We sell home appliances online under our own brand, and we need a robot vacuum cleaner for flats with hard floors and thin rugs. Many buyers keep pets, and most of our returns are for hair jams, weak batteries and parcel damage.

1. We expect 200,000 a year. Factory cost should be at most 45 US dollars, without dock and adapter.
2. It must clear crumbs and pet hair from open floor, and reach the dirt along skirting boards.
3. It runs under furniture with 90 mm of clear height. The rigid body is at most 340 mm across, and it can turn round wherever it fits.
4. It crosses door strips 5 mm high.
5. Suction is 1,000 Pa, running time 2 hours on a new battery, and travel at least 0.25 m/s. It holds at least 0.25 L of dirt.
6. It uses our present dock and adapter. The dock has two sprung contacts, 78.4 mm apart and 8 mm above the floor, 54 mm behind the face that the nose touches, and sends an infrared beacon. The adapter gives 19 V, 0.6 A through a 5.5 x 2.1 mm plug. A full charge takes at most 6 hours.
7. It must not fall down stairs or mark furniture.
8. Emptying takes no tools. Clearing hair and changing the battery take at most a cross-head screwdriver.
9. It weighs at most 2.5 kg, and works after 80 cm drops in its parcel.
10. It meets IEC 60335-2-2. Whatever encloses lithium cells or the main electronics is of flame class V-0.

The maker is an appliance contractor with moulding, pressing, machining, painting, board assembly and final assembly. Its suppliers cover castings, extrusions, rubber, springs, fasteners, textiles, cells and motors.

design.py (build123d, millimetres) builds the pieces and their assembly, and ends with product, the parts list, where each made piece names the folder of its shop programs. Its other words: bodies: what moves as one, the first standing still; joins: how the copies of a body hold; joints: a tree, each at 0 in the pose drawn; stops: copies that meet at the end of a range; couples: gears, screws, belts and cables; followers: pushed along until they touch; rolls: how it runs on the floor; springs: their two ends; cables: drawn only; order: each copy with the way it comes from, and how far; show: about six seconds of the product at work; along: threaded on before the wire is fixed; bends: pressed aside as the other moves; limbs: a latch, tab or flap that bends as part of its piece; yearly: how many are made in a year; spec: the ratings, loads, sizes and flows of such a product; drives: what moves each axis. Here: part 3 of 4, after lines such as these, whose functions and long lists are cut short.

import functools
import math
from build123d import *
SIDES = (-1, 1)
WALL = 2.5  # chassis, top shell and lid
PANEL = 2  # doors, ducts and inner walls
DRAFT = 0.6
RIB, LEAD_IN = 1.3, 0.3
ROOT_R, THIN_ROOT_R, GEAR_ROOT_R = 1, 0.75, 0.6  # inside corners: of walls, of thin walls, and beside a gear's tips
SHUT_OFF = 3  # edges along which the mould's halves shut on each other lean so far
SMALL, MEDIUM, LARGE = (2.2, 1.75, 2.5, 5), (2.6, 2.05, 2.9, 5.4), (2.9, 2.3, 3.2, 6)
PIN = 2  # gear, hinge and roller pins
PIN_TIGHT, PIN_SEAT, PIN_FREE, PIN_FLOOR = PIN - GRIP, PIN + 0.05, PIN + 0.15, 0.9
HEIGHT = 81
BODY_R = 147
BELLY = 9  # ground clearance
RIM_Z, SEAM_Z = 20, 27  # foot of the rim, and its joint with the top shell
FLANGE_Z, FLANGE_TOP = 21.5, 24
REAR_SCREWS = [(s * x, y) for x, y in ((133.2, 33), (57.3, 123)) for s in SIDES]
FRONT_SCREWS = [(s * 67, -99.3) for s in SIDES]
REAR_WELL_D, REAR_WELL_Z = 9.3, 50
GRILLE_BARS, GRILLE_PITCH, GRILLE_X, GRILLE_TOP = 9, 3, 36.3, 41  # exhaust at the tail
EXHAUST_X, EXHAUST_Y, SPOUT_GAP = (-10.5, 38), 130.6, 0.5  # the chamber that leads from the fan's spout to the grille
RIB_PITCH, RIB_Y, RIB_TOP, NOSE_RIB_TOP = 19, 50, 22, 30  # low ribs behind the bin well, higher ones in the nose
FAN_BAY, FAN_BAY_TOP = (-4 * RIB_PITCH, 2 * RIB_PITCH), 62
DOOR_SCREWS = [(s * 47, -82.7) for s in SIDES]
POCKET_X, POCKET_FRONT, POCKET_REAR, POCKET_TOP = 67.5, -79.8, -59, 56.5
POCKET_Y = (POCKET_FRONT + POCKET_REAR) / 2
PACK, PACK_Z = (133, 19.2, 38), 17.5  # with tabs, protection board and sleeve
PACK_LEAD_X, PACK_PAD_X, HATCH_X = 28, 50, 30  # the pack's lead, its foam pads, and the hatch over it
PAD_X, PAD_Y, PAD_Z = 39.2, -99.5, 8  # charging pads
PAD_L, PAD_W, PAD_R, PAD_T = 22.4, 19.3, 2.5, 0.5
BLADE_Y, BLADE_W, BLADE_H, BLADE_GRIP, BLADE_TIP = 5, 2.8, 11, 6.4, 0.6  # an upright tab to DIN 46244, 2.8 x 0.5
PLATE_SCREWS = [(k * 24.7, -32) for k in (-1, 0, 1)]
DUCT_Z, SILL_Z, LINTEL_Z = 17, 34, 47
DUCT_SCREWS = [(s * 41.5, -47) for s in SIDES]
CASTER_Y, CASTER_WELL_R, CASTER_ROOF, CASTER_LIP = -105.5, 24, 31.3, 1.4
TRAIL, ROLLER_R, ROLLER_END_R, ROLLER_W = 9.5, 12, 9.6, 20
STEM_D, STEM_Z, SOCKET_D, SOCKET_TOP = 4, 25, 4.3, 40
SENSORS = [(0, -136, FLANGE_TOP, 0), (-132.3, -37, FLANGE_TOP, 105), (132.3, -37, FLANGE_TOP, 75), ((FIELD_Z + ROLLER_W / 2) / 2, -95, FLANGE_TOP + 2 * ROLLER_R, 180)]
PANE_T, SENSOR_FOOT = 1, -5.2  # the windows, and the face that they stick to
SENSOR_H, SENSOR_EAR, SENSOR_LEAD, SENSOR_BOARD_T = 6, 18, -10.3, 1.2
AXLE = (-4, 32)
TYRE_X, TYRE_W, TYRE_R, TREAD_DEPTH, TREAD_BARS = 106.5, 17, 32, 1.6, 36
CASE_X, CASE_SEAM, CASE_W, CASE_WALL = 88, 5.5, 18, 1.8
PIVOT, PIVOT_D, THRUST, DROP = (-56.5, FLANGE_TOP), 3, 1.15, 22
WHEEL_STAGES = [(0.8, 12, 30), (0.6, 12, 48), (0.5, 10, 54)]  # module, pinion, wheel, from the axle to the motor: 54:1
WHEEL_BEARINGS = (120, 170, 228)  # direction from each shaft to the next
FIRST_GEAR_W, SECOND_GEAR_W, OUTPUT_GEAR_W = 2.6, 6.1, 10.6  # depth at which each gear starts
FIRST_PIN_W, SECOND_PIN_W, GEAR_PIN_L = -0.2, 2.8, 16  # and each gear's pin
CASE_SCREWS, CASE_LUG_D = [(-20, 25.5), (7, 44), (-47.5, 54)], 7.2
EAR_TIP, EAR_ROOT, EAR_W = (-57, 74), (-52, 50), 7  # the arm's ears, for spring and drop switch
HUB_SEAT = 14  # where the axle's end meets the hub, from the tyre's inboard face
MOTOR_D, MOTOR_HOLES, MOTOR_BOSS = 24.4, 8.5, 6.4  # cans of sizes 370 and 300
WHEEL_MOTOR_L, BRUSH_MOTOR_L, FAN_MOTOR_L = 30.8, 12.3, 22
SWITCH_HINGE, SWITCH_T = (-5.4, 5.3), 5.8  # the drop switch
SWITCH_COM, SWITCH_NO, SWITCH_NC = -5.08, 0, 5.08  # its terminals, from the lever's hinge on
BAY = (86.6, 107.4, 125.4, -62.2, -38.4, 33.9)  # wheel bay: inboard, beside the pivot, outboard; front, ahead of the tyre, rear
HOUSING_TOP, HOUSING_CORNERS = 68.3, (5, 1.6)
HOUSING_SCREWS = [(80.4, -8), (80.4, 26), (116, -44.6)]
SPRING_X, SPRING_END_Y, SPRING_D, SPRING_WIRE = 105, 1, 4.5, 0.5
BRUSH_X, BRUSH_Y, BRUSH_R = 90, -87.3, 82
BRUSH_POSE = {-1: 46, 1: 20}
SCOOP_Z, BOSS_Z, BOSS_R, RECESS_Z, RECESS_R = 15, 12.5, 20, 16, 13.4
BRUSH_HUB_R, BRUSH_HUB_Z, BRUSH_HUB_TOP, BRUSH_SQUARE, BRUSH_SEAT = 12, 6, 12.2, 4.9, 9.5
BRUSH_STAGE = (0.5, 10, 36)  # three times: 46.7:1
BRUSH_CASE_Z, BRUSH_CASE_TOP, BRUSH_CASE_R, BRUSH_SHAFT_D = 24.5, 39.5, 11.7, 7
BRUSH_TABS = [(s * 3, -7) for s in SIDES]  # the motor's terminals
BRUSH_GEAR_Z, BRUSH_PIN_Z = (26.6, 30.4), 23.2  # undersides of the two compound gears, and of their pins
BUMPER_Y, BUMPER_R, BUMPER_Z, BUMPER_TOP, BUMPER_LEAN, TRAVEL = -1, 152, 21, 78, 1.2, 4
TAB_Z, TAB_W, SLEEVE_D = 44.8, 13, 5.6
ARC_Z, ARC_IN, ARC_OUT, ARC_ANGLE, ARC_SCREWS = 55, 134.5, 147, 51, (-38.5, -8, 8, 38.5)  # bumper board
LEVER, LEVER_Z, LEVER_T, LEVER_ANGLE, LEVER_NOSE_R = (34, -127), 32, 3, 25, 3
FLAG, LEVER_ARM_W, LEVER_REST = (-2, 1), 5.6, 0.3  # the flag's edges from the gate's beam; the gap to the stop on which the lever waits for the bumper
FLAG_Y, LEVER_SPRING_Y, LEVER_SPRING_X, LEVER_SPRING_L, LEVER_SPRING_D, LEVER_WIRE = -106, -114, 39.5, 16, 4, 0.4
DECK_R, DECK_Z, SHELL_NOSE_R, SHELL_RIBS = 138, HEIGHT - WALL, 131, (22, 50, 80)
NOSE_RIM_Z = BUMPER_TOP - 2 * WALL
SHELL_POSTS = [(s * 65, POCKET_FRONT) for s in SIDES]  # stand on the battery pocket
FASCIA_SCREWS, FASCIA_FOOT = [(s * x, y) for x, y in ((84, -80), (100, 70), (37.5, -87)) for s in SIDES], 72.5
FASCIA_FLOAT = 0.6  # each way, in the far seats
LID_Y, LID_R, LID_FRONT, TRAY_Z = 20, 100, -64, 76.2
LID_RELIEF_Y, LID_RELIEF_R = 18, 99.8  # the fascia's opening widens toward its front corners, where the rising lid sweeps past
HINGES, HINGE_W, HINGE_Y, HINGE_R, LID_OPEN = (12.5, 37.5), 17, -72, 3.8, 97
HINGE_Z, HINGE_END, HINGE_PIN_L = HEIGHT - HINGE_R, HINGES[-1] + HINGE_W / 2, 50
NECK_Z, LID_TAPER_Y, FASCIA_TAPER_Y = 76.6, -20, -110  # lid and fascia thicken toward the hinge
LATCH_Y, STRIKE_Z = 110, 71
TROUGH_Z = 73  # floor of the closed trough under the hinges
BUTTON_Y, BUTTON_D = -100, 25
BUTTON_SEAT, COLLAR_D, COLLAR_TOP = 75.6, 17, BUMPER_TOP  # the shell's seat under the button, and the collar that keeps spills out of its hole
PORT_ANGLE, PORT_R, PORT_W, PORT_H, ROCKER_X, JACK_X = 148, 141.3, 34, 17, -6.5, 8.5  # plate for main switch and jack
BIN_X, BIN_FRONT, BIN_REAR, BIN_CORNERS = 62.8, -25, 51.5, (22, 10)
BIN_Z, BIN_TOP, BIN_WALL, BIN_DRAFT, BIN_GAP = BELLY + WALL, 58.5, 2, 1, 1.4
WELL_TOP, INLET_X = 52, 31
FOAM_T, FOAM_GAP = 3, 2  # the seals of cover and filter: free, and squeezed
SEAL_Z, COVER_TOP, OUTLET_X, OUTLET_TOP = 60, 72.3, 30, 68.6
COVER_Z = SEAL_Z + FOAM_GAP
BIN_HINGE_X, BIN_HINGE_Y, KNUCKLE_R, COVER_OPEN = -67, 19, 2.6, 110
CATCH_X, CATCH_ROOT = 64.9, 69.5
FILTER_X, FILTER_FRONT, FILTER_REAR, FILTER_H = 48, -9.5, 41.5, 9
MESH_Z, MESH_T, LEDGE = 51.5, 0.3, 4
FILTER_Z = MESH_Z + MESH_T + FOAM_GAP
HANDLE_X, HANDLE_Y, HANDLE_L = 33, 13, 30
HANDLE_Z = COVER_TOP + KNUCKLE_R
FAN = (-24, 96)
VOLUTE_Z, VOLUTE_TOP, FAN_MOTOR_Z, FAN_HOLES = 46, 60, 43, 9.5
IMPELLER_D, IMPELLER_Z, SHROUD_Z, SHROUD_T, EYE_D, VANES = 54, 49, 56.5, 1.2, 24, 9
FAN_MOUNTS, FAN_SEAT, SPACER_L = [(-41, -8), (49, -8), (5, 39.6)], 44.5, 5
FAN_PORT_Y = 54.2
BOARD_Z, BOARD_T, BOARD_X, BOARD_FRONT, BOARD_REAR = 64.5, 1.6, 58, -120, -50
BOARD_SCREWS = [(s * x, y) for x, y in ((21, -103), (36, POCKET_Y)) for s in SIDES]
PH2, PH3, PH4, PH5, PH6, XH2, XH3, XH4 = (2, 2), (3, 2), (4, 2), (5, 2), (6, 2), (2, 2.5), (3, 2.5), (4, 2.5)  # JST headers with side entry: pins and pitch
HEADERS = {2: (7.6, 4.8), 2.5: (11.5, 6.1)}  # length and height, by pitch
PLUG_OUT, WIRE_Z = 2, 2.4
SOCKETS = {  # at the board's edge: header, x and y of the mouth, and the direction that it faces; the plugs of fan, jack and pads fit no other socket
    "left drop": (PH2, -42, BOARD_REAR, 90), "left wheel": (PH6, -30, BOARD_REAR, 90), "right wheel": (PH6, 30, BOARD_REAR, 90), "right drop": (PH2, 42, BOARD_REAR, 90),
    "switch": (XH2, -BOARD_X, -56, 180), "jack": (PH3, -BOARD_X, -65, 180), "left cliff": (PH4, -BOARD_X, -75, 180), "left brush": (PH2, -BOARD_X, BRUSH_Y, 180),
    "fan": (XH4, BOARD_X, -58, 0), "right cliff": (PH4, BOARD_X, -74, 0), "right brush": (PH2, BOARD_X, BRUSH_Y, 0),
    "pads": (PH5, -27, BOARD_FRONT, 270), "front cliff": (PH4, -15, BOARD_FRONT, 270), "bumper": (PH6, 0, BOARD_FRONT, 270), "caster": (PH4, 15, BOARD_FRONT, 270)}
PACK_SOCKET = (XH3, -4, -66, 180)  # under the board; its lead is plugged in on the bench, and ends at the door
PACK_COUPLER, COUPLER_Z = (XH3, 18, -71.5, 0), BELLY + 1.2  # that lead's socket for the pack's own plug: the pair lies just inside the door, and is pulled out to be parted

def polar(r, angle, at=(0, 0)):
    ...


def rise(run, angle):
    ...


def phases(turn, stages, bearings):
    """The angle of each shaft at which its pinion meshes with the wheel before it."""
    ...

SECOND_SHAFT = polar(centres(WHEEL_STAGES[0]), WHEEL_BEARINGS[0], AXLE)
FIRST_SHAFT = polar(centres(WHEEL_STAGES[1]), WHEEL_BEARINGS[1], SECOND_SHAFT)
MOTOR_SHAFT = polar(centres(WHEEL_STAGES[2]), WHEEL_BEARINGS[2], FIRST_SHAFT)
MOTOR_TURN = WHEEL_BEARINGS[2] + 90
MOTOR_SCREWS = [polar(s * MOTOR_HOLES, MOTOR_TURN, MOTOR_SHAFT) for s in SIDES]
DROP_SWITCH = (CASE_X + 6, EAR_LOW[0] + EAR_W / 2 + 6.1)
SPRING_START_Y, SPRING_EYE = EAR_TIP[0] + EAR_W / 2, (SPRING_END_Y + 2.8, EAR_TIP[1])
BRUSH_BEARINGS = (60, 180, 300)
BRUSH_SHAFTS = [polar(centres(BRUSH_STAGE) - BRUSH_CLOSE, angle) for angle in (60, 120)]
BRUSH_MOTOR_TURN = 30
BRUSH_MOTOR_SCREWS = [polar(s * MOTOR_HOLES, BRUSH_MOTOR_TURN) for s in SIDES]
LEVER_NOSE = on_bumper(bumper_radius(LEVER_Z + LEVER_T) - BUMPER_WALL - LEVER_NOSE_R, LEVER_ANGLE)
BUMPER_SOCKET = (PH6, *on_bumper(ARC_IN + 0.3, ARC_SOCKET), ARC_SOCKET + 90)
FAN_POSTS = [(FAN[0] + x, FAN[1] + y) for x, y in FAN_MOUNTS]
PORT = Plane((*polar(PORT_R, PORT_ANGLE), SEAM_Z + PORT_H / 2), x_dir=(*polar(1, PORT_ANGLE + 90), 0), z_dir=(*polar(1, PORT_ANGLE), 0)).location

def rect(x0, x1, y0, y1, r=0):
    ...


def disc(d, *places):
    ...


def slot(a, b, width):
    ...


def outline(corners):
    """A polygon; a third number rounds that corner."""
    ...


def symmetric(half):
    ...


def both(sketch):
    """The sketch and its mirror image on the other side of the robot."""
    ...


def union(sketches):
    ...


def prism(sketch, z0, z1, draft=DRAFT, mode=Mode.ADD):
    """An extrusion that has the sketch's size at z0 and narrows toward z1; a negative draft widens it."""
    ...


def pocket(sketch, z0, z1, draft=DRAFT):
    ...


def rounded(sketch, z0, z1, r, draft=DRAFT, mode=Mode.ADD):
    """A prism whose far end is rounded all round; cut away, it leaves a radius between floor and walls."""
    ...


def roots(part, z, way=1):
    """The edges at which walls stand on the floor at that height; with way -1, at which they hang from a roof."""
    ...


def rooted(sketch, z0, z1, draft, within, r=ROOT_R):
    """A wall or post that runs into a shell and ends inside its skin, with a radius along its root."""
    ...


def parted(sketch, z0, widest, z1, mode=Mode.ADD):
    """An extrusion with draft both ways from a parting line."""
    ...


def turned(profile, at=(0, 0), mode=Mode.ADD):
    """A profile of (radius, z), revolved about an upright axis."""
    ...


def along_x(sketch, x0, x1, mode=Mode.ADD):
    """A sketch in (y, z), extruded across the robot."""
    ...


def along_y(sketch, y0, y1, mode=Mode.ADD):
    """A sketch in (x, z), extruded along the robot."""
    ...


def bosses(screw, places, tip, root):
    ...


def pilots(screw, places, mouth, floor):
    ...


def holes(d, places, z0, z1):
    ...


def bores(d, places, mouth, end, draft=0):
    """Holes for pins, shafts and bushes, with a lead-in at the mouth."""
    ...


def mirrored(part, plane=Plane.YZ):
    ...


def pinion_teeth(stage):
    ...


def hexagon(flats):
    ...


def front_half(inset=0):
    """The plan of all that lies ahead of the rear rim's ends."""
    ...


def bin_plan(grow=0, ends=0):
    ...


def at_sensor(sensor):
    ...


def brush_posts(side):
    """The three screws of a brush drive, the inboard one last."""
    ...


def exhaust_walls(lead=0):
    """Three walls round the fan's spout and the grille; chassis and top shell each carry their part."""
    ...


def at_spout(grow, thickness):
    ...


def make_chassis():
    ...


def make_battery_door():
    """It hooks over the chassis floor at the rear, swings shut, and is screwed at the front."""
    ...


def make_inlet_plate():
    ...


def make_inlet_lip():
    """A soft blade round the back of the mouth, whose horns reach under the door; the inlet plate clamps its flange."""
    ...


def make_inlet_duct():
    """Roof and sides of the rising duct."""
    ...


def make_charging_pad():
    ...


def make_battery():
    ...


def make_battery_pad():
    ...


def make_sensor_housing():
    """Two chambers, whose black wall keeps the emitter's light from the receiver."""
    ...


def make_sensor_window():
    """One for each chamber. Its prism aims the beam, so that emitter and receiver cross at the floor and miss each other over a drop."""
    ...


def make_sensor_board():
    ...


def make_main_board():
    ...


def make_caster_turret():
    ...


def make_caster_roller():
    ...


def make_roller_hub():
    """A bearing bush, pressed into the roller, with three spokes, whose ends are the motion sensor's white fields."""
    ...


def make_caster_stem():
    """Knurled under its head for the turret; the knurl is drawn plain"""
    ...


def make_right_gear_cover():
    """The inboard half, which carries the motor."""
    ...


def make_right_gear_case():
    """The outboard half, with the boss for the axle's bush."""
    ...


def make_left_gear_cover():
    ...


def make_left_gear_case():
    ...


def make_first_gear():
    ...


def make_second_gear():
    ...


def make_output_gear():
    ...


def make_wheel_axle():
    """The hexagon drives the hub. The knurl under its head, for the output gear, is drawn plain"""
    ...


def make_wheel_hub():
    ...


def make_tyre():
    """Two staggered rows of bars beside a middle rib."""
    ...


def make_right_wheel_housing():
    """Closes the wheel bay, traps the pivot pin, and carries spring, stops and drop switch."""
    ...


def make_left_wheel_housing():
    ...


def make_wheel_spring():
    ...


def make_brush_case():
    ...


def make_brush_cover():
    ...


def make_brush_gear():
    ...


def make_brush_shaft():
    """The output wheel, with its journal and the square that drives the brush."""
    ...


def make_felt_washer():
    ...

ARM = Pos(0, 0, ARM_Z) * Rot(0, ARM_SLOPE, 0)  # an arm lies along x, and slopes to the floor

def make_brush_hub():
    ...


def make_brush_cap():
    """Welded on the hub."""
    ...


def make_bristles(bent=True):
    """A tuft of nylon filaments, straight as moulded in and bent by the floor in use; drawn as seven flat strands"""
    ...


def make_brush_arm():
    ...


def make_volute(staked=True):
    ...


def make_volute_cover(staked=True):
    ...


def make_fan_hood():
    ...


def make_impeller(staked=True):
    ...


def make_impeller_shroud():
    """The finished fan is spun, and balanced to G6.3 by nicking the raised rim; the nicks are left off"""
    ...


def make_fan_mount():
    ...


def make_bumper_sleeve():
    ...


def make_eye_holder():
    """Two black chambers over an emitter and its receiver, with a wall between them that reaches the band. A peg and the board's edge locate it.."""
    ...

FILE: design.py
@functools.cache
def make_right_bumper_lever():
    """Its nose pushes the bumper out."""
    x, top = LEVER[0], LEVER_Z + LEVER_T
    eye = (LEVER_SPRING_X - 2.4, LEVER_SPRING_Y)
    with BuildPart() as lever:
        plan = disc(9.5, LEVER) + slot(LEVER, LEVER_NOSE, 2 * LEVER_NOSE_R) + slot(LEVER, (x, FLAG_Y), LEVER_ARM_W) + slot((x, LEVER_SPRING_Y), eye, 4.8)
        prism(plan, LEVER_Z, top, 0)
        prism(rect(x + FLAG[0], x + FLAG[1], FLAG_Y - 0.8, FLAG_Y + 0.8), BOARD_Z - 5, top, -DRAFT)
        bores(5.05, [LEVER], LEVER_Z, top)
        holes(1.8, [eye], LEVER_Z, top)
    return lever.part


def make_left_bumper_lever():
    return mirrored(make_right_bumper_lever())


def make_lever_spring():
    return make_ring(LEVER_SPRING_D - 2 * LEVER_WIRE, LEVER_SPRING_D, LEVER_SPRING_L)


# Top shell, fascia and lid


def shell_form(inset):
    with BuildPart() as form:
        turned([(0, SEAM_Z), (BODY_R - inset, SEAM_Z), (BODY_R - 1.1 - inset, BUMPER_TOP - inset, 7 - inset), (0, BUMPER_TOP - inset)])
    return form.part


def bumper_room():
    """At the front the bumper takes the skirt's place."""
    with BuildPart() as room:
        prism(front_half() - disc(2 * SHELL_NOSE_R + 2), SEAM_Z, BUMPER_TOP, -DRAFT)
    return room.part


def front_window():
    """The opening between the skirt's two end walls, under the deck's front rim."""
    with BuildPart() as window:
        turned([(0, SEAM_Z), (DECK_R - 1.5, SEAM_Z), (SHELL_NOSE_R + 1, NOSE_RIM_Z), (0, NOSE_RIM_Z)])
    return window.part


def lid_plan(grow=0):
    return disc(2 * (LID_R + grow), (0, LID_Y)) & rect(-120, 120, LID_FRONT - grow - 0.8 * (grow > 0), 130)


def at_hinges(grow, front, rear):
    return both(union(rect(x - HINGE_W / 2 - grow, x + HINGE_W / 2 + grow, front, rear) for x in HINGES))


def tray_plan(grow=0):
    """The deck is sunk under the lid, and under the thick part of the fascia."""
    x = HINGE_END + 7.5 + grow
    return lid_plan(0.5 + grow) + rect(-x, x, FASCIA_TAPER_Y + 4 - grow, LID_FRONT + 8, 3 + grow)


def thickening(plan, full, thin):
    """A wedge under lid or fascia, between two places along the robot."""
    beyond = full + math.copysign(10, full - thin)
    with BuildPart() as wedge:
        prism(plan, DECK_Z, NECK_Z)
        along_x(outline([(beyond, DECK_Z), (beyond, NECK_Z), (full, NECK_Z), (thin, DECK_Z)]), -LID_R, LID_R, Mode.INTERSECT)
    return wedge.part


def skirt_notches():
    """For the exhaust grille and for the switch plate."""
    half = PORT_W / 2 + 0.3 + rise(PORT_H / 2, SHUT_OFF)
    with BuildPart() as notches:
        prism(rect(-GRILLE_X, GRILLE_X, BODY_R - 10, BODY_R + 2), SEAM_Z, GRILLE_TOP + 0.2, SHUT_OFF)
        pocket(disc(2 * (BODY_R - WALL - 0.7)), SEAM_Z, GRILLE_TOP + 0.2, -DRAFT)
        prism(Rot(0, 0, PORT_ANGLE) * rect(PORT_R - 4, BODY_R + 2, -half, half), SEAM_Z, SEAM_Z + PORT_H + 0.15, SHUT_OFF)
    return notches.part


def trough_plan(grow=0):
    return rect(-HINGE_END - 5.5 - grow, HINGE_END + 5.5 + grow, HINGE_Y - 8 - 1.5 * grow, HINGE_Y + 5.5 + grow, 2 + grow)


def fascia_slots(width):
    """The two bosses by the hinges locate the fascia. The four far ones sit in slots that point there, and take up what the two mouldings shrink apart."""
    middle = FASCIA_SCREWS[-1][1]
    return union(slot(*(polar(s * FASCIA_FLOAT, math.degrees(math.atan2(y - middle, x)), (x, y)) for s in SIDES), width) for x, y in FASCIA_SCREWS[:4])

def walled_shell():
    """Deck and skirt with the walls that hang under them."""
    floor, skin, (left, right), front = TRAY_Z - WALL, shell_form(1.2), FAN_BAY, RIB_Y + RIB_PITCH - PANEL / 2
    with BuildPart() as shell:
        add(shell_form(0))
        add(shell_form(WALL), mode=Mode.SUBTRACT)
        rooted(front_half(PANEL) - disc(2 * SHELL_NOSE_R - 3), SEAM_Z, HEIGHT, -DRAFT, skin)  # ends of the skirt, and the rim that joins them
        add(front_window(), mode=Mode.SUBTRACT)
        # the exhaust chamber, whose right wall goes on over the fan's bay; that bay's left wall; ribs; the fascia's far seats
        rooted(exhaust_walls() + rect(right - RIB / 2, right + RIB / 2, front, BODY_R), SEAM_Z, HEIGHT, -DRAFT, skin)
        pocket(rect(right - 3, right + 3, front - 3, EXHAUST_Y - RIB / 2), SEAM_Z, FAN_BAY_TOP + 1)
        pocket(at_spout(SPOUT_GAP, 4), VOLUTE_TOP + PANEL + SPOUT_GAP, SEAM_Z, -DRAFT)
        rooted(rect(left - PANEL / 2, left + PANEL / 2, front, BODY_R), FAN_BAY_TOP + 1, HEIGHT, -DRAFT, skin)
        rooted(both(union(Rot(0, 0, angle) * rect(126, BODY_R, -RIB / 2, RIB / 2) for angle in SHELL_RIBS)), FAN_BAY_TOP + 1, HEIGHT, -DRAFT, skin, THIN_ROOT_R)
        rooted(fascia_slots(MEDIUM[3] + 4.6), FASCIA_FOOT - PANEL, HEIGHT, -DRAFT, skin)
        prism(tray_plan(PANEL), floor, TRAY_Z, -DRAFT)
        fillet(roots(shell, floor, -1), ROOT_R)
        rooted(bin_plan(2.4 + PANEL, 7.5), WELL_TOP + 1, TRAY_Z, -DRAFT, skin)  # collar of the bin well
    return shell.part


def make_top_shell():
    floor, ceiling = TRAY_Z - WALL, BUMPER_TOP - WALL
    with BuildPart() as posts:
        prism(disc(BUTTON_D + 5 + 2 * PANEL, (0, BUTTON_Y)), floor, HEIGHT, -DRAFT)
        prism(trough_plan(1.6), TROUGH_Z - 1.6, HEIGHT, -DRAFT)
        prism(disc(MEDIUM[3] + 4.6, *FASCIA_SCREWS[4:]), FASCIA_FOOT - PANEL, HEIGHT, -DRAFT)
        bosses(LARGE, REAR_SCREWS, REAR_WELL_Z + WALL, HEIGHT)
        bosses(LARGE, FRONT_SCREWS, TAB_Z + 2.8, HEIGHT)
        bosses(SMALL, SHELL_POSTS, POCKET_TOP + PANEL, HEIGHT)
        add(shell_form(1.2), mode=Mode.INTERSECT)
    with BuildPart() as shell:
        add(walled_shell())
        add(posts.part)
        add(bumper_room(), mode=Mode.SUBTRACT)
        pocket(tray_plan(), BUMPER_TOP, TRAY_Z, 1)
        pocket(bin_plan(2.4, 7.5), WELL_TOP + 1, TRAY_Z, -DRAFT)
        pocket(rect(-OUTLET_X - 7.5, OUTLET_X + 7.5, BIN_REAR, BIN_REAR + 7), WELL_TOP + 1, floor)  # for the fan's hood
        # over the main board the tray is closed: a trough for the hinges, and a collar that rises inside the button
        pocket(trough_plan(), TROUGH_Z, BUMPER_TOP, -DRAFT)
        pocket(disc(BUTTON_D + 5, (0, BUTTON_Y)), BUTTON_SEAT, BUMPER_TOP, -DRAFT)
        prism(disc(COLLAR_D + 2.6, (0, BUTTON_Y)), COLLAR_TOP, BUTTON_SEAT, -DRAFT)
        pocket(disc(COLLAR_D, (0, BUTTON_Y)), COLLAR_TOP, floor, -DRAFT)
        # windows for the wheel springs and the latch
        pocket(both(rect(BAY[0], BAY[1] + PANEL, BAY[3], SPRING_END_Y + 8, 2)) - lid_plan(1 + PANEL), ceiling, BUMPER_TOP, 0)
        pocket(both(Pos(*DROP_SWITCH) * rect(-7.2, 7.2, -6, 6, 1)), floor, floor + 0.9, 0)  # room for the drop switches
        pocket(rect(-5, 5, LATCH_Y - 4, LATCH_Y + 4), floor, TRAY_Z, 0)
        pocket(fascia_slots(MEDIUM[3] + 0.5), BUMPER_TOP, FASCIA_FOOT)
        pocket(fascia_slots(MEDIUM[3] + 0.5 + 2 * LEAD_IN), BUMPER_TOP, BUMPER_TOP - 2 * LEAD_IN, 45)
        bores(MEDIUM[3] + 0.5, FASCIA_SCREWS[4:], TRAY_Z, FASCIA_FOOT, DRAFT)
        pocket(disc(2.4, *SHELL_POSTS), POCKET_TOP + PANEL, ceiling - 1)  # cored out
        pocket(fascia_slots(MEDIUM[2]) + disc(MEDIUM[2], *FASCIA_SCREWS[4:]), FASCIA_FOOT - PANEL, FASCIA_FOOT, 0)
        pilots(LARGE, REAR_SCREWS, REAR_WELL_Z + WALL, REAR_WELL_Z + 21)
        pilots(LARGE, FRONT_SCREWS, TAB_Z + 2.8, TAB_Z + 22)
        add(skirt_notches(), mode=Mode.SUBTRACT)
    return shell.part


def make_fascia():
    """The glossy ring round the lid. It carries the hinges and overhangs the bumper."""
    with BuildPart() as fascia:
        turned([(0, DECK_Z), (DECK_R, DECK_Z), (DECK_R, HEIGHT - 1), (DECK_R - 1, HEIGHT), (0, HEIGHT)])
        lands = (disc(2 * DECK_R) - disc(2 * (DECK_R - PANEL)) - front_half(PANEL)) + (disc(2 * SHELL_NOSE_R - 4) - disc(2 * SHELL_NOSE_R - 8))
        prism(lands - rect(-DECK_R, DECK_R, HINGE_Y - 3, HINGE_Y + 3), DECK_Z, BUMPER_TOP, 0)
        add(thickening(rect(-HINGE_END - 6, HINGE_END + 6, FASCIA_TAPER_Y - 1, HINGE_Y - 2.5) - disc(BUTTON_D + 6, (0, BUTTON_Y)), HINGE_Y - 8, FASCIA_TAPER_Y))
        prism(at_hinges(3.1, HINGE_Y - 7, HINGE_Y + 4) - at_hinges(0.3, HINGE_Y - 8, HINGE_Y + 5), HINGE_Z - 3.2, DECK_Z, -DRAFT)  # cheeks
        bosses(MEDIUM, FASCIA_SCREWS, FASCIA_FOOT, DECK_Z)
        prism(both(Pos(*DROP_SWITCH) * rect(1.5, 6, -0.7, 0.7)), HOUSING_TOP + SWITCH_T + 0.4, DECK_Z, -DRAFT)  # keep the drop switches on their pegs
        pilots(MEDIUM, FASCIA_SCREWS, FASCIA_FOOT, DECK_Z + 0.8)
        relief = disc(2 * LID_RELIEF_R, (0, LID_RELIEF_Y)) & rect(-120, 120, LID_FRONT - 1.6, LID_Y)
        pocket(lid_plan(0.8) + relief, HEIGHT, BUMPER_TOP, 1)
        pocket(at_hinges(0.3, HINGE_Y - HINGE_R - 0.4, LID_FRONT + 2), HINGE_Z - 5, HEIGHT, 0)
        along_x(disc(PIN_FREE, (HINGE_Y, HINGE_Z)), -HINGE_END - 5, HINGE_END + 5, Mode.SUBTRACT)
        pocket(disc(2 * (DECK_R - 9)) & disc(182, (0, -173)), HEIGHT, HEIGHT - 0.4, 0)  # control field
        bores(BUTTON_D + 0.5, [(0, BUTTON_Y)], DECK_Z, HEIGHT)
    return fascia.part


def make_lid():
    with BuildPart() as lid:
        prism(lid_plan(), DECK_Z, HEIGHT, 0)
        chamfer(lid.faces().sort_by(Axis.Z)[-1].edges().filter_by(GeomType.CIRCLE), 0.6)
        prism(lid_plan(-2) - lid_plan(-3.5), DECK_Z, DECK_Z - 0.9, 0)
        add(thickening(lid_plan(), LID_FRONT + 4, LID_TAPER_Y))
        knuckle = disc(2 * HINGE_R, (HINGE_Y, HINGE_Z)) + rect(HINGE_Y, LID_FRONT + 2, NECK_Z, HEIGHT)
        for x in (s * x for s in SIDES for x in HINGES):
            along_x(knuckle - disc(PIN_TIGHT, (HINGE_Y, HINGE_Z)), x - HINGE_W / 2, x + HINGE_W / 2)
        prism(rect(-2, 2, LATCH_Y - 1, LATCH_Y + 1), STRIKE_Z, DECK_Z, -DRAFT)  # strike for the push latch
        along_x(outline([(LATCH_Y - 0.8, STRIKE_Z), (LATCH_Y + 0.8, STRIKE_Z), (LATCH_Y + 1.22, STRIKE_Z + 1.6), (LATCH_Y - 1.22, STRIKE_Z + 1.6)]), -1.8, 1.8)
        turned([(0, HEIGHT - 0.4), (6, HEIGHT - 0.4), (8, HEIGHT), (0, HEIGHT)], (0, LATCH_Y - 8), Mode.SUBTRACT)  # finger dimple
    return lid.part


BUTTON_FOOT = BOARD_Z + BOARD_T + 5


def make_start_button():
    """It rests on the switch; its flange is trapped between the fascia and the top shell's seat."""
    r = BUTTON_D / 2
    with BuildPart() as button:
        turned([(0, DECK_Z + 0.5), (0.9, DECK_Z + 0.5), (1, BUTTON_FOOT), (2.1, BUTTON_FOOT), (2.2, DECK_Z + 0.5), (r - 1.9, DECK_Z + 0.5), (r - 1.8, DECK_Z - 2), (r + 2, DECK_Z - 2), (r + 2, DECK_Z - 0.6),
                (r, DECK_Z - 0.6), (r - 0.05, HEIGHT, 0.8), (0, HEIGHT)])
    return button.part


def port_frame(inset, r):
    """Its sides lean with the notch in the skirt."""
    x, y = PORT_W / 2 - inset, PORT_H / 2 - inset
    return symmetric([(x + rise(y, SHUT_OFF), -y, r), (x - rise(y, SHUT_OFF), y, r)])


def make_switch_plate():
    with BuildPart() as plate:
        prism(rect(-22, 22, -PORT_H / 2, PORT_H / 2 + 3, 1), -1.8, 0, 0)
        prism(port_frame(0, 1), 0, 4.4)
        pocket(port_frame(1.5, 0.6), 0, 4.4, -DRAFT)
        prism(both(rect(19.4, 20.8, -7, 9)), 0, 1.1, 0)
        pocket(rect(ROCKER_X - 6.75, ROCKER_X + 6.75, -4.25, 4.25) + disc(8.1, (JACK_X, 0)), -1.8, 0, 0)  # rocker cut-out 13.5 x 8.5; M8 jack
    return plate.part


# Dust bin

BIN_RIM = rise(BIN_TOP - BIN_Z, BIN_DRAFT)  # how far the rim stands out from the foot
BIN_FACE = Pos(0, BIN_FRONT, BIN_Z) * Rot(90 + BIN_DRAFT, 0, 0)  # the front wall: x across, y up, z outward


def bin_inlet():
    return rect(-INLET_X, INLET_X, SILL_Z + 0.6, LINTEL_Z - 0.4, 2)


def make_bin():
    end = BIN_X + BIN_RIM
    lug = disc(2 * KNUCKLE_R, (BIN_HINGE_X, BIN_TOP)) + outline([(BIN_HINGE_X, BIN_TOP), (1 - end, BIN_TOP), (1 - end, BIN_TOP - 6), (BIN_HINGE_X - 1, BIN_TOP - 2.3)])
    with BuildPart() as box:
        prism(bin_plan(), BIN_Z, BIN_TOP, -BIN_DRAFT)
        chamfer(box.faces().sort_by(Axis.Z)[0].edges(), 1.5)  # leads it in past the gaskets
        pocket(bin_plan(-BIN_WALL), BIN_Z + BIN_WALL, BIN_TOP, -BIN_DRAFT)
        fillet(roots(box, BIN_Z + BIN_WALL), ROOT_R)
        along_y(bin_inlet(), BIN_FRONT - 3, BIN_FRONT + 3, Mode.SUBTRACT)
        for s in SIDES:
            along_y(lug - disc(PIN_TIGHT, (BIN_HINGE_X, BIN_TOP)), BIN_HINGE_Y + s * 9, BIN_HINGE_Y + s * 12)
        along_y(outline([(end - 1, BIN_TOP), (CATCH_X, BIN_TOP), (CATCH_X + 0.7, BIN_TOP - 1.2), (CATCH_X + 0.7, BIN_TOP - 2), (end - 1, BIN_TOP - 2)]), BIN_HINGE_Y - 3.5, BIN_HINGE_Y + 3.5)
    return box.part


def filter_plan(grow=0):
    return rect(-FILTER_X - grow, FILTER_X + grow, FILTER_FRONT - grow, FILTER_REAR + grow, max(2 + grow, 0.5))


def make_filter_tray():
    inside = bin_plan(BIN_RIM - BIN_WALL - 0.8)  # the lip's outer corner seats on the bin's rim, and stays square
    with BuildPart() as tray:
        prism(bin_plan(BIN_RIM), BIN_TOP, SEAL_Z, 0)
        prism(bin_plan(BIN_RIM - BIN_WALL - 0.2) - bin_plan(BIN_RIM - BIN_WALL - 1.4), BIN_TOP, BIN_TOP - 2.5, 0)
        rounded(filter_plan(1.8), BIN_TOP, MESH_Z - 1.5, THIN_ROOT_R + 1.5)
        fillet([edge for edge in roots(tray, BIN_TOP, -1) if inside.face().is_inside((edge @ 0.5) - (0, 0, BIN_TOP))], THIN_ROOT_R)
        pocket(filter_plan(0.2), MESH_Z, SEAL_Z, -DRAFT)
        fillet(roots(tray, MESH_Z), THIN_ROOT_R)
        middle = (FILTER_FRONT + FILTER_REAR) / 2
        bars = both(rect(15, 17, -30, 60)) + rect(-60, 60, middle - 1, middle + 1)
        pocket(filter_plan(-LEDGE) - bars, MESH_Z - 1.5, MESH_Z, 0)
        prism(rect(FILTER_X + 6, FILTER_X + 7.6, BIN_HINGE_Y - 10, BIN_HINGE_Y + 10), SEAL_Z, COVER_TOP - BIN_WALL)  # a grip, and the cover's stop
    return tray.part


def make_mesh():
    """Woven, and drawn as a sheet"""
    with BuildPart() as mesh:
        prism(filter_plan(-0.5), 0, MESH_T, 0)
    return mesh.part


def make_filter_seal():
    with BuildPart() as seal:
        prism(filter_plan() - filter_plan(-LEDGE), 0, FOAM_T, 0)
    return seal.part


def make_cover_seal():
    """Open at the outlet, where the outlet gasket takes over."""
    with BuildSketch() as plan:
        add(bin_plan(BIN_RIM) - bin_plan(BIN_RIM - LEDGE) - rect(-OUTLET_X, OUTLET_X, BIN_REAR - 5, BIN_REAR + 5))
        fillet([corner for corner in plan.vertices() if abs(corner.X) < OUTLET_X + 0.1], 0.5)
    with BuildPart() as seal:
        prism(plan.sketch, 0, FOAM_T, 0)
    return seal.part


def make_fine_filter():
    """Pleated fleece in a frame, whose flange lies on the seal."""
    count = 32
    pitch = (2 * FILTER_X - 2) / count
    crest = [(1 - FILTER_X + pitch * k, 0.4 + 7.4 * (k % 2)) for k in range(count + 1)]
    with BuildPart() as cartridge:
        prism(filter_plan() - filter_plan(-1.5), 0, FILTER_H, 0)
        prism(filter_plan() - filter_plan(-LEDGE), 0, 1.5, 0)
        along_y(outline(crest + [(x, z + 0.9) for x, z in reversed(crest)]), FILTER_FRONT + 1, FILTER_REAR - 1)
    return cartridge.part


def cover_outlet():
    return rect(-OUTLET_X, OUTLET_X, BIN_REAR - 3, BIN_REAR + 3)


def catch_plan():
    return rect(BIN_X - 1, CATCH_X + 3, BIN_HINGE_Y - 6.5, BIN_HINGE_Y + 6.5)


def catch_window():
    return rect(BIN_HINGE_Y - 4, BIN_HINGE_Y + 4, BIN_TOP - 2.25, SEAL_Z + 0.5)


def cover_fittings():
    """The two knuckles, whose heels meet the bin's wall when the cover is open, and the catch."""
    end, pin = BIN_X + BIN_RIM, (BIN_HINGE_X, BIN_TOP)
    heel = polar(3.4, 320 - COVER_OPEN, pin)
    web = [pin, (BIN_HINGE_X + KNUCKLE_R, BIN_TOP), (BIN_HINGE_X + KNUCKLE_R + 0.1, COVER_Z), (1 - end, COVER_Z), (1 - end, COVER_Z + 6), (heel[0] - 0.9, COVER_Z), (heel[0] - 0.8, heel[1])]
    catch = [(end - 1, COVER_TOP), (CATCH_X + 1.25, COVER_TOP, 1.5), (CATCH_X + 1.4, COVER_Z), (CATCH_X + 1.3, BIN_TOP - 5.2), (CATCH_X + 0.75, BIN_TOP - 5.2), (CATCH_X, BIN_TOP - 3.2),
             (CATCH_X - 0.15, CATCH_ROOT + 1), (end - 1, CATCH_ROOT + 1)]
    knuckles = union(rect(-2 * end, 0, BIN_HINGE_Y + s * 5.75, BIN_HINGE_Y + s * 8.75) for s in SIDES)
    with BuildPart() as fittings:
        along_y(outline(web) + disc(2 * KNUCKLE_R, pin) + slot(pin, heel, 1.6) - disc(PIN_FREE, pin) + outline(catch), BIN_FRONT, BIN_REAR)
        with BuildPart(mode=Mode.INTERSECT):
            parted(knuckles, BIN_TOP - 6, COVER_Z, HEIGHT)
            prism(catch_plan(), COVER_Z, BIN_TOP - 6)
            prism(catch_plan(), COVER_Z, HEIGHT, SHUT_OFF)
        along_x(catch_window(), CATCH_X - 0.5, CATCH_X + 2, Mode.SUBTRACT)
    return fittings.part


def handle_lugs():
    eye = (HANDLE_Y, HANDLE_Z)
    with BuildPart() as lugs:
        prism(both(rect(HANDLE_X - 3.25, HANDLE_X - 0.25, HANDLE_Y - KNUCKLE_R, HANDLE_Y + KNUCKLE_R)), COVER_TOP, HEIGHT)
        along_x(slot((HANDLE_Y, COVER_Z), eye, 2 * KNUCKLE_R + 0.1) - disc(PIN_FREE, eye), -BIN_X, BIN_X, Mode.INTERSECT)
    return lugs.part


def make_bin_cover():
    roof = COVER_TOP - BIN_WALL
    with BuildPart() as cover:
        prism(bin_plan(BIN_RIM), COVER_Z, COVER_TOP, BIN_DRAFT)
        rounded(bin_plan(BIN_RIM - BIN_WALL), COVER_Z, roof, ROOT_R, BIN_DRAFT, Mode.SUBTRACT)
        pocket(cover_outlet(), COVER_Z, OUTLET_TOP, SHUT_OFF)
        prism(both(rect(40, 41.2, FILTER_FRONT, FILTER_REAR)), FILTER_Z + FILTER_H, roof, -DRAFT)  # hold the filter down
        add([cover_fittings(), handle_lugs()])
    return cover.part


def make_bin_handle():
    arm = outline([(0, -2.3), (HANDLE_L, -KNUCKLE_R), (HANDLE_L, KNUCKLE_R), (0, 2.3)]) + disc(4.7)
    with BuildPart() as handle:
        for s in SIDES:
            along_x(arm - disc(PIN_TIGHT), s * HANDLE_X, s * (HANDLE_X + 3))
        prism(rect(-HANDLE_X, HANDLE_X, HANDLE_L - 8, HANDLE_L), -1.3, 1.3, 0)
    return handle.part


FLAP_Z, FLAP_ROOT, FLAP_TOP, FLAP_T = SILL_Z - 2, LINTEL_Z + 1, BIN_TOP - 4, 0.5


def make_dust_flap():
    with BuildPart() as flap:
        prism(rect(-INLET_X - 3, INLET_X + 3, FLAP_Z - BIN_Z, FLAP_TOP - BIN_Z, 2), 0, FLAP_T, 0)
    return flap.part


def make_inlet_gasket():
    with BuildPart() as gasket:
        prism(rect(-INLET_X - 7, INLET_X + 7, SILL_Z - 4 - BIN_Z, WELL_TOP - 0.5 - BIN_Z, 3) - rect(-INLET_X - 1, INLET_X + 1, SILL_Z - BIN_Z, LINTEL_Z - BIN_Z, 2), 0, 2, 0)
    return gasket.part


def make_outlet_gasket():
    with BuildPart() as gasket:
        prism(rect(-OUTLET_X - 5.5, OUTLET_X + 5.5, VOLUTE_TOP - 3.5, COVER_TOP + 0.2, 2) - rect(-OUTLET_X, OUTLET_X, VOLUTE_TOP + PANEL, OUTLET_TOP + 0.4, 1), 0, FOAM_T, 0)
    return gasket.part


# Bought parts, to their catalogue sizes


@functools.cache
def make_screw(d, length, machine=False):
    """Pan head with a cross recess: thread-forming, or ISO 7045."""
    head, high = ({2: 4, 3: 5.6}[d], 0.8 * d) if machine else (round(1.9 * d, 1), 0.83 * d)
    tip, run = (d / 2 - 0.2, 0.2) if machine else (0.1 * d, 0.8 * d)
    with BuildPart() as screw:
        turned([(0, -length), (tip, -length), (d / 2, run - length), (d / 2, 0), (head / 2, 0), (head / 2, high, 0.5 * high), (0, high)])
        pocket(rect(-0.5 * d, 0.5 * d, -0.12 * d, 0.12 * d) + rect(-0.12 * d, 0.12 * d, -0.5 * d, 0.5 * d), high, 0.4 * high, 0)
    return screw.part


@functools.cache
def make_pin(d, length):
    with BuildPart() as pin:
        prism(disc(d), 0, length, 0)
        chamfer(pin.edges().filter_by(GeomType.CIRCLE), 0.2)
    return pin.part


def make_ring(bore, outside, length):
    """A bush, a washer, or the room that a coil spring takes."""
    with BuildPart() as ring:
        prism(disc(outside) - disc(bore), 0, length, 0)
    return ring.part


def make_receptacle():
    """Its mouth is at z = 0; the rolled edges grip the tab, and the lead is crimped in the barrel above."""
    with BuildPart() as receptacle:
        prism(rect(-0.55, 1.25, -1.9, 1.9, 0.5), 0, BLADE_GRIP + 0.3, 0)
        pocket(rect(0.01 - PAD_T / 2, PAD_T / 2 - 0.01, 0.01 - BLADE_W / 2, BLADE_W / 2 - 0.01), 0, BLADE_GRIP, 0)
        prism(disc(1.7, (0.35, 0)), BLADE_GRIP + 0.3, 12.5, 0)
    return receptacle.part


def motor_can(d, length, boss, shaft, hole_r, thread):
    with BuildPart() as can:
        turned([(0, 1.2), (boss / 2, 1.2), (boss / 2, 0), (d / 2, 0, 0.8), (d / 2, 2.5 - length), (d / 2 - 0.5, 2.5 - length), (d / 2 - 0.5, -length), (0, -length)])
        holes(shaft + 0.04, [(0, 0)], -length, 2)
        holes(thread, [(s * hole_r, 0) for s in SIDES], -thread - 1, 0)
    return can.part


def make_wheel_motor():
    """Size 370, with its Hall board and two sensors on the tail."""
    with BuildPart() as motor:
        add(motor_can(MOTOR_D, WHEEL_MOTOR_L, MOTOR_BOSS, 2, MOTOR_HOLES, 3))
        prism(disc(22) - disc(4), -WHEEL_MOTOR_L, -WHEEL_MOTOR_L - 1.2, 0)
        prism(rect(7, 8.6, -2, 2) + rect(-2, 2, 7, 8.6), -WHEEL_MOTOR_L - 1.2, -WHEEL_MOTOR_L - 4.4, 0)
    return motor.part


def make_wheel_rotor():
    """The shaft, with the pinion that the motor's maker presses on."""
    with BuildPart() as rotor:
        prism(disc(2), 6.5, -WHEEL_MOTOR_L - 4.6, 0)
        prism(pinion_teeth(WHEEL_STAGES[2]), 2.1, 5.9, 0)
        prism(disc(12), -WHEEL_MOTOR_L - 2, -WHEEL_MOTOR_L - 4.4, 0)  # the encoder's magnet
    return rotor.part


def make_brush_motor():
    with BuildPart() as motor:
        add(motor_can(MOTOR_D, BRUSH_MOTOR_L, MOTOR_BOSS, 2, MOTOR_HOLES, 2))
        prism(union(rect(x - 0.2, x + 0.2, y - 1.2, y + 1.2) for x, y in BRUSH_TABS), -BRUSH_MOTOR_L, -BRUSH_MOTOR_L - 2.5, 0)
    return motor.part


def make_brush_rotor():
    with BuildPart() as rotor:
        prism(disc(2), -7.8, 10.2, 0)
        prism(pinion_teeth(BRUSH_STAGE), -7.4, -3.6, 0)
    return rotor.part


def make_fan_motor():
    return motor_can(28, FAN_MOTOR_L, 8, 3, FAN_HOLES, 3)


def make_drop_switch():
    with BuildPart() as case:
        prism(rect(-6.4, 6.4, -1.5, 5, 0.4) - disc(2, (-3.25, 0), (3.25, 0)), -SWITCH_T / 2, SWITCH_T / 2, 0)
        holes(1.3, [SWITCH_HINGE], -1.7, 1.7)
        prism(union(rect(x - 0.25, x + 0.25, -5, -1) for x in (SWITCH_COM, SWITCH_NO, SWITCH_NC)), -0.6, 0.6, 0)
    return case.part


def make_drop_switch_lever():
    with BuildPart() as lever:
        prism(Pos(*SWITCH_HINGE) * Rot(0, 0, 12.5) * (disc(1.2) + rect(0, 10.8, -0.15, 0.15)), -1.6, 1.6, 0)
    return lever.part


def make_main_switch():
    with BuildPart() as housing:
        prism(rect(-7.5, 7.5, -5.25, 5.25, 1), 0, 1.5, 0)
        prism(rect(-6.6, 6.6, -4.1, 4.1), 0, -10.5, 0)
        along_y(both(outline([(6.55, -0.8), (7.3, -2.4), (6.55, -6.8)])), -1.9, 1.9)  # snap wedges
        pocket(rect(-5.6, 5.6, -3.4, 3.4), 1.5, -4, 0)
        along_y(disc(1.3, (0, 0.75)), -3.85, 3.85, Mode.SUBTRACT)
        prism(rect(-0.4, 0.4, -1.4, 1.4) + rect(4.6, 5.4, -1.4, 1.4), -10.5, -16.5, 0)
    return housing.part


def make_main_switch_rocker():
    with BuildPart() as rocker:
        along_y(Pos(0, 0.75) * Rot(0, 0, 11) * (disc(10.9) & outline([(0, 1.05), (5.45, 2.1), (5.45, -2), (-5.45, -2), (-5.45, 2.1)])), -3.25, 3.25)
        along_y(disc(1.2, (0, 0.75)), -3.8, 3.8)
    return rocker.part


def make_jack():
    with BuildPart() as jack:
        turned([(0, -13), (3.25, -13), (3.25, -8), (4, -8), (4, 0), (5, 0), (5, 2), (2.85, 2), (2.85, -7), (1, -7), (1, 1), (0, 1)])
    return jack.part


def make_jack_nut():
    with BuildPart() as nut:
        prism(hexagon(13) - disc(8), 0, 4, 0)
    return nut.part


def make_start_switch():
    with BuildPart() as case:
        prism(rect(-3, 3, -3, 3), 0, 3.5, 0)
        holes(3.6, [(0, 0)], 2.25, 3.5)
    return case.part


def make_start_plunger():
    with BuildPart() as plunger:
        prism(disc(3.5), 2.5, 5, 0)
    return plunger.part


def header_sizes(header):
    """Half the width, the length and the height of a JST header."""
    pins, pitch = header
    return (pins + 1) * pitch / 2 - 0.05, *HEADERS[pitch]


@functools.cache
def make_socket(header):
    """Its mouth faces +x, with a keyway in the roof."""
    half, length, height = header_sizes(header)
    with BuildPart() as socket:
        prism(rect(-length, 0, -half, half), 0, height, 0)
        along_x(rect(0.5 - half, half - 0.5, 0.5, height - 0.5) + rect(-0.6, 0.6, 1, height), 0, -4.9, Mode.SUBTRACT)
    return socket.part


@functools.cache
def make_plug(header):
    half, _, height = header_sizes(header)
    with BuildPart() as plug:
        along_x(rect(0.49 - half, half - 0.49, 0.49, height - 0.49) + rect(-0.5, 0.5, 1, height), 0, -4.8)
        prism(rect(0, PLUG_OUT, -half, half), 0.3, height, 0)
    return plug.part


def make_optical_gate():
    with BuildPart() as gate:
        along_x(rect(-6.8, 6.8, 0, 10.8) - rect(-2.5, 2.5, 2.8, 11), -3.2, 3.2)
    return gate.part


def make_push_latch():
    """Its jaws grip the lid's strike, and its slider gives 1.2 to let go; both are drawn as a plain pocket"""
    with BuildPart() as latch:
        prism(rect(-6.5, 6.5, -5, 5, 1), 0, 0.8, 0)
        prism(rect(-4.9, 4.9, -3.9, 3.9), 0, -13.5, 0)
        along_y(both(outline([(4.8, -WALL - 0.05), (5.4, -WALL - 0.05), (4.8, -8)])), -2, 2)  # snap wedges
        pocket(rect(-3, 3, -2.4, 2.4), 0.8, STRIKE_Z - TRAY_Z, 0)
    return latch.part


# Places

FLIP = Rot(180, 0, 0)
ROLLER_AT = (0, CASTER_Y + TRAIL, ROLLER_R)
HUB_DEPTH = TYRE_X - CASE_X
BRUSH_MOTOR_Z = BRUSH_CASE_TOP + PANEL
LEVER_SPRING_Z = LEVER_Z + LEVER_T / 2
BOARD_TOP = BOARD_Z + BOARD_T


def on_arm(side, at, depth, turn=0):
    """A place on a swing arm, with z pointing outboard."""
    return Plane.YZ.location * Pos(*at, side * (CASE_X + depth)) * Rot(0, 0, turn) * Rot(90 - 90 * side, 0, 0)


def on_brush(side, at=(0, 0), z=0, turn=0):
    return Pos(side * BRUSH_X + at[0], BRUSH_Y + at[1], z) * Rot(0, 0, turn)


def on_sensor(sensor):
    return Pos(0, 0, sensor[2]) * at_sensor(sensor)


def on_drop_switch(side):
    return Pos(side * DROP_SWITCH[0], DROP_SWITCH[1], HOUSING_TOP + SWITCH_T / 2) * (Rot(0, 0, 180) if side > 0 else FLIP)


def on_board(socket, z=BOARD_TOP):
    _, x, y, facing = socket
    return Pos(x, y, z) * Rot(0, 0, facing)


def sockets_of(header):
    """The main board's sockets of one kind; the bumper board's is the last of six pins."""
    places = [on_board(socket) for socket in SOCKETS.values() if socket[0] == header]
    return places + [on_board(BUMPER_SOCKET, ARC_Z + BOARD_T)] * (header == BUMPER_SOCKET[0])


def point(place, x=0, y=0, z=0):
    return list((place * Pos(x, y, z)).position)


UNDER_BOARD = on_board(PACK_SOCKET, BOARD_Z) * FLIP
ON_DOOR = on_board(PACK_COUPLER, COUPLER_Z)
ON_BLADES = [Pos(s * PAD_X + (PAD_L - PAD_T) / 2, PAD_Y + BLADE_Y, PAD_Z + BLADE_H - BLADE_GRIP) for s in SIDES]

if __name__ == "__main__":
    wheel_turn = phases(0, WHEEL_STAGES, WHEEL_BEARINGS)
    brush_turn = {s: phases(BRUSH_POSE[s], [BRUSH_STAGE] * 3, BRUSH_BEARINGS) for s in SIDES}
    arms = [on_brush(s, turn=BRUSH_POSE[s] + 120 * k) * ARM for s in SIDES for k in range(3)]
    fan, caster, roller = Pos(*FAN), Pos(0, CASTER_Y), Pos(ROLLER_AT) * Rot(0, 90, 0)

    pad, sensor_housing, sensor_board, roller_hub = make_charging_pad(), make_sensor_housing(), make_sensor_board(), make_roller_hub()
    wheel_motor, wheel_rotor, brush_rotor, axle, hub, tyre = make_wheel_motor(), make_wheel_rotor(), make_brush_rotor(), make_wheel_axle(), make_wheel_hub(), make_tyre()
    first_gear, second_gear, output_gear, bush = make_first_gear(), make_second_gear(), make_output_gear(), make_ring(6, 10, 10)
    wheel_spring, lever_spring, washer = make_wheel_spring(), make_lever_spring(), make_ring(2.7, 8, 0.8)
    drop_switch, drop_lever, gate, sleeve, mount = make_drop_switch(), make_drop_switch_lever(), make_optical_gate(), make_bumper_sleeve(), make_fan_mount()
    brush_case, brush_cover, brush_gear, brush_shaft, brush_motor = make_brush_case(), make_brush_cover(), make_brush_gear(), make_brush_shaft(), make_brush_motor()
    brush_hub, brush_arm, bristles, felt = make_brush_hub(), make_brush_arm(), make_bristles(), make_felt_washer()
    battery_pad, window, brush_cap, spacer, fan_washer = make_battery_pad(), make_sensor_window(), make_brush_cap(), make_ring(3.1, 4, SPACER_L), make_ring(3.2, 7, 0.5)
    receptacle, eye_holder = make_receptacle(), make_eye_holder()

    assembly = Compound(children=[
        Pos() * make_chassis(),  # Chassis-1
        *[Pos(s * PAD_X, PAD_Y, PAD_Z) * pad for s in SIDES],  # Charging pad
        *[place * receptacle for place in ON_BLADES],  # Pad receptacle
        Pos() * make_inlet_lip(),  # Inlet lip-1
        Pos() * make_inlet_plate(),  # Inlet plate-1
        *[Pos(*at, BELLY + 0.9) * FLIP * make_screw(2.2, 8) for at in PLATE_SCREWS],  # Inlet screw
        Pos() * make_inlet_duct(),  # Inlet duct-1
        *[Pos(*at, DUCT_Z + 3.5) * make_screw(2.2, 8) for at in DUCT_SCREWS],  # Duct screw
        BIN_FACE * Pos(0, 0, BIN_GAP - 2) * make_inlet_gasket(),  # Inlet gasket-1

        Pos(0, POCKET_Y, PACK_Z) * make_battery(),  # Battery-1
        *[Pos(s * PACK_PAD_X, POCKET_Y, POCKET_TOP - 1.5) * battery_pad for s in SIDES],  # Battery pad
        ON_DOOR * make_socket(XH3),  # Battery socket-1
        ON_DOOR * make_plug(XH3),  # Battery plug-1
        Pos() * make_battery_door(),  # Battery door-1
        *[Pos(*at, BELLY + 2.2) * FLIP * make_screw(2.2, 8) for at in DOOR_SCREWS],  # Door screw
        *[on_sensor(sensor) * sensor_housing for sensor in SENSORS],  # Sensor housing
        *[on_sensor(sensor) * Pos(0, 0, SENSOR_FOOT) * Rot(0, 0, turn) * window for sensor in SENSORS for turn in (0, 180)],  # Sensor window
        *[on_sensor(sensor) * Pos(0, 0, SENSOR_H + SENSOR_BOARD_T) * FLIP * sensor_board for sensor in SENSORS],  # Sensor board
        *[on_sensor(sensor) * Pos(SENSOR_EAR, 0, SENSOR_H + SENSOR_BOARD_T) * make_screw(2.2, 8) for sensor in SENSORS],  # Sensor screw

        caster * make_caster_turret(),  # Caster turret-1
        caster * Pos(0, 0, STEM_Z) * make_caster_stem(),  # Caster stem-1
        roller * make_caster_roller(),  # Caster roller-1
        *[roller * end * roller_hub for end in (Rot(0, 0, 60) * FLIP, Pos())],  # Roller hub
        roller * Pos(0, 0, -14) * make_pin(PIN, 28),  # Roller axle-1

        Plane.YZ.offset(-CASE_X).location * make_left_gear_cover(),  # Left gear cover-1
        Plane.YZ.offset(CASE_X).location * make_right_gear_cover(),  # Right gear cover-1
        Plane.YZ.offset(-CASE_X).location * make_left_gear_case(),  # Left gear case-1
        Plane.YZ.offset(CASE_X).location * make_right_gear_case(),  # Right gear case-1
        *[on_arm(s, at, 2.4) * FLIP * make_screw(2.2, 9.5) for s in SIDES for at in CASE_SCREWS],  # Gear case screw
        *[on_arm(s, MOTOR_SHAFT, 0, MOTOR_TURN) * wheel_motor for s in SIDES],  # Wheel motor
        *[on_arm(s, MOTOR_SHAFT, 0, wheel_turn[3]) * wheel_rotor for s in SIDES],  # Wheel rotor
        *[on_arm(s, at, PANEL) * make_screw(3, 5, True) for s in SIDES for at in MOTOR_SCREWS],  # Wheel motor screw
        *[on_arm(s, at, w) * make_pin(PIN, GEAR_PIN_L) for s in SIDES for at, w in ((FIRST_SHAFT, FIRST_PIN_W), (SECOND_SHAFT, SECOND_PIN_W))],  # Wheel gear pin
        *[on_arm(s, FIRST_SHAFT, FIRST_GEAR_W, wheel_turn[2]) * first_gear for s in SIDES],  # First gear
        *[on_arm(s, SECOND_SHAFT, SECOND_GEAR_W, wheel_turn[1]) * second_gear for s in SIDES],  # Second gear
        *[on_arm(s, AXLE, OUTPUT_GEAR_W) * output_gear for s in SIDES],  # Output gear
        *[on_arm(s, AXLE, OUTPUT_GEAR_W) * axle for s in SIDES],  # Wheel axle
        *[on_arm(s, AXLE, CASE_W - PANEL) * bush for s in SIDES],  # Axle bush
        *[on_arm(s, AXLE, HUB_DEPTH) * hub for s in SIDES],  # Wheel hub
        *[on_arm(s, AXLE, HUB_DEPTH) * tyre for s in SIDES],  # Tyre
        *[on_arm(s, AXLE, HUB_DEPTH + HUB_SEAT + 1.4) * make_screw(3, 6, True) for s in SIDES],  # Wheel screw
        *[on_arm(s, PIVOT, -4) * make_pin(PIVOT_D, 26) for s in SIDES],  # Pivot pin
        Pos() * make_left_wheel_housing(),  # Left wheel housing-1
        Pos() * make_right_wheel_housing(),  # Right wheel housing-1
        *[Pos(s * x, y, FLANGE_TOP + WALL) * make_screw(2.9, 9.5) for s in SIDES for x, y in HOUSING_SCREWS],  # Housing screw
        *[Pos(s * SPRING_X, SPRING_START_Y, EAR_TIP[1]) * Rot(-90, 0, 0) * wheel_spring for s in SIDES],  # Wheel spring
        *[on_drop_switch(s) * drop_switch for s in SIDES],  # Drop switch
        *[on_drop_switch(s) * drop_lever for s in SIDES],  # Drop switch lever

        *[on_brush(s) * brush_case for s in SIDES],  # Brush case
        *[on_brush(s) * brush_cover for s in SIDES],  # Brush cover
        *[Pos(*at, BRUSH_MOTOR_Z) * make_screw(2.6, 10) for s in SIDES for at in brush_posts(s)],  # Brush case screw
        *[on_brush(s, z=BRUSH_MOTOR_Z, turn=BRUSH_MOTOR_TURN) * FLIP * brush_motor for s in SIDES],  # Brush motor
        *[on_brush(s, z=BRUSH_MOTOR_Z, turn=brush_turn[s][3]) * brush_rotor for s in SIDES],  # Brush rotor
        *[on_brush(s, at, BRUSH_CASE_TOP) * FLIP * make_screw(2, 4, True) for s in SIDES for at in BRUSH_MOTOR_SCREWS],  # Brush motor screw
        *[on_brush(s, at, BRUSH_PIN_Z) * make_pin(PIN, 18) for s in SIDES for at in BRUSH_SHAFTS],  # Brush gear pin
        *[on_brush(s, BRUSH_SHAFTS[k], BRUSH_GEAR_Z[k] + 7, brush_turn[s][k + 1]) * FLIP * brush_gear for s in SIDES for k in (0, 1)],  # Brush gear
        *[on_brush(s, turn=BRUSH_POSE[s]) * brush_shaft for s in SIDES],  # Brush shaft
        *[on_brush(s, z=RECESS_Z - 1) * felt for s in SIDES],  # Felt washer
        *[on_brush(s, turn=BRUSH_POSE[s]) * brush_hub for s in SIDES],  # Brush hub
        *[on_brush(s, turn=BRUSH_POSE[s]) * brush_cap for s in SIDES],  # Brush cap
        *[place * brush_arm for place in arms],  # Brush arm
        *[place * bristles for place in arms],  # Bristles
        *[on_brush(s, z=BRUSH_SEAT - 1.4) * FLIP * make_screw(2.6, 8) for s in SIDES],  # Brush screw

        fan * make_volute(),  # Volute-1
        fan * Pos(0, 0, FAN_MOTOR_Z) * make_fan_motor(),  # Fan motor-1
        fan * Pos(0, 0, SHROUD_Z - 31.5) * make_pin(3, 30),  # Fan rotor-1
        *[fan * Pos(s * FAN_HOLES, 0, FAN_MOTOR_Z + PANEL) * make_screw(3, 5, True) for s in SIDES],  # Fan motor screw
        fan * make_impeller(),  # Impeller-1
        fan * make_impeller_shroud(),  # Impeller shroud-1
        fan * make_volute_cover(),  # Volute cover-1
        fan * make_fan_hood(),  # Fan hood-1
        Pos(0, FAN_PORT_Y) * Rot(90, 0, 0) * make_outlet_gasket(),  # Outlet gasket-1
        *[Pos(*at, VOLUTE_Z - 2) * mount for at in FAN_POSTS],  # Fan mount
        *[Pos(*at, FAN_SEAT) * spacer for at in FAN_POSTS],  # Fan spacer
        *[Pos(*at, FAN_SEAT + SPACER_L) * fan_washer for at in FAN_POSTS],  # Fan washer
        *[Pos(*at, FAN_SEAT + SPACER_L + 0.5) * make_screw(2.9, 16) for at in FAN_POSTS],  # Fan screw

        Pos() * make_left_bumper_lever(),  # Left bumper lever-1
        Pos() * make_right_bumper_lever(),  # Right bumper lever-1
        *[Pos(s * LEVER[0], LEVER[1], LEVER_Z + LEVER_T + 0.3) * washer for s in SIDES],  # Lever washer
        *[Pos(s * LEVER[0], LEVER[1], LEVER_Z + LEVER_T + 1.1) * make_screw(2.2, 8) for s in SIDES],  # Lever screw
        *[Pos(s * LEVER_SPRING_X, LEVER_SPRING_Y, LEVER_SPRING_Z) * Rot(0, s * 90, 0) * lever_spring for s in SIDES],  # Lever spring
        Pos(0, 0, BOARD_Z) * make_main_board(),  # Main board-1
        *[Pos(*at, BOARD_TOP) * make_screw(2.6, 8) for at in BOARD_SCREWS],  # Board screw
        *[Pos(s * LEVER[0], FLAG_Y, BOARD_Z) * FLIP * gate for s in SIDES],  # Optical gate
        Pos(0, BUTTON_Y, BOARD_TOP) * make_start_switch(),  # Start switch-1
        Pos(0, BUTTON_Y, BOARD_TOP) * make_start_plunger(),  # Start switch plunger-1
        *[place * make_socket(PH2) for place in sockets_of(PH2)],  # Two pin socket
        *[place * make_socket(PH3) for place in sockets_of(PH3)],  # Three pin socket
        *[place * make_socket(PH4) for place in sockets_of(PH4)],  # Four pin socket
        *[place * make_socket(PH5) for place in sockets_of(PH5)],  # Five pin socket
        *[place * make_socket(PH6) for place in sockets_of(PH6)],  # Six pin socket
        *[place * make_socket(XH2) for place in sockets_of(XH2)],  # Two pin power socket
        UNDER_BOARD * make_socket(XH3),  # Three pin power socket-1
        *[place * make_socket(XH4) for place in sockets_of(XH4)],  # Four pin power socket
        *[place * make_plug(PH2) for place in sockets_of(PH2)],  # Two pin plug
        *[place * make_plug(PH3) for place in sockets_of(PH3)],  # Three pin plug
        *[place * make_plug(PH4) for place in sockets_of(PH4)],  # Four pin plug
        *[place * make_plug(PH5) for place in sockets_of(PH5)],  # Five pin plug
        *[place * make_plug(PH6) for place in sockets_of(PH6)],  # Six pin plug
        *[place * make_plug(XH2) for place in sockets_of(XH2)],  # Two pin power plug
        UNDER_BOARD * make_plug(XH3),  # Three pin power plug-1
        *[place * make_plug(XH4) for place in sockets_of(XH4)],  # Four pin power plug
        PORT * make_switch_plate(),  # Switch plate-1
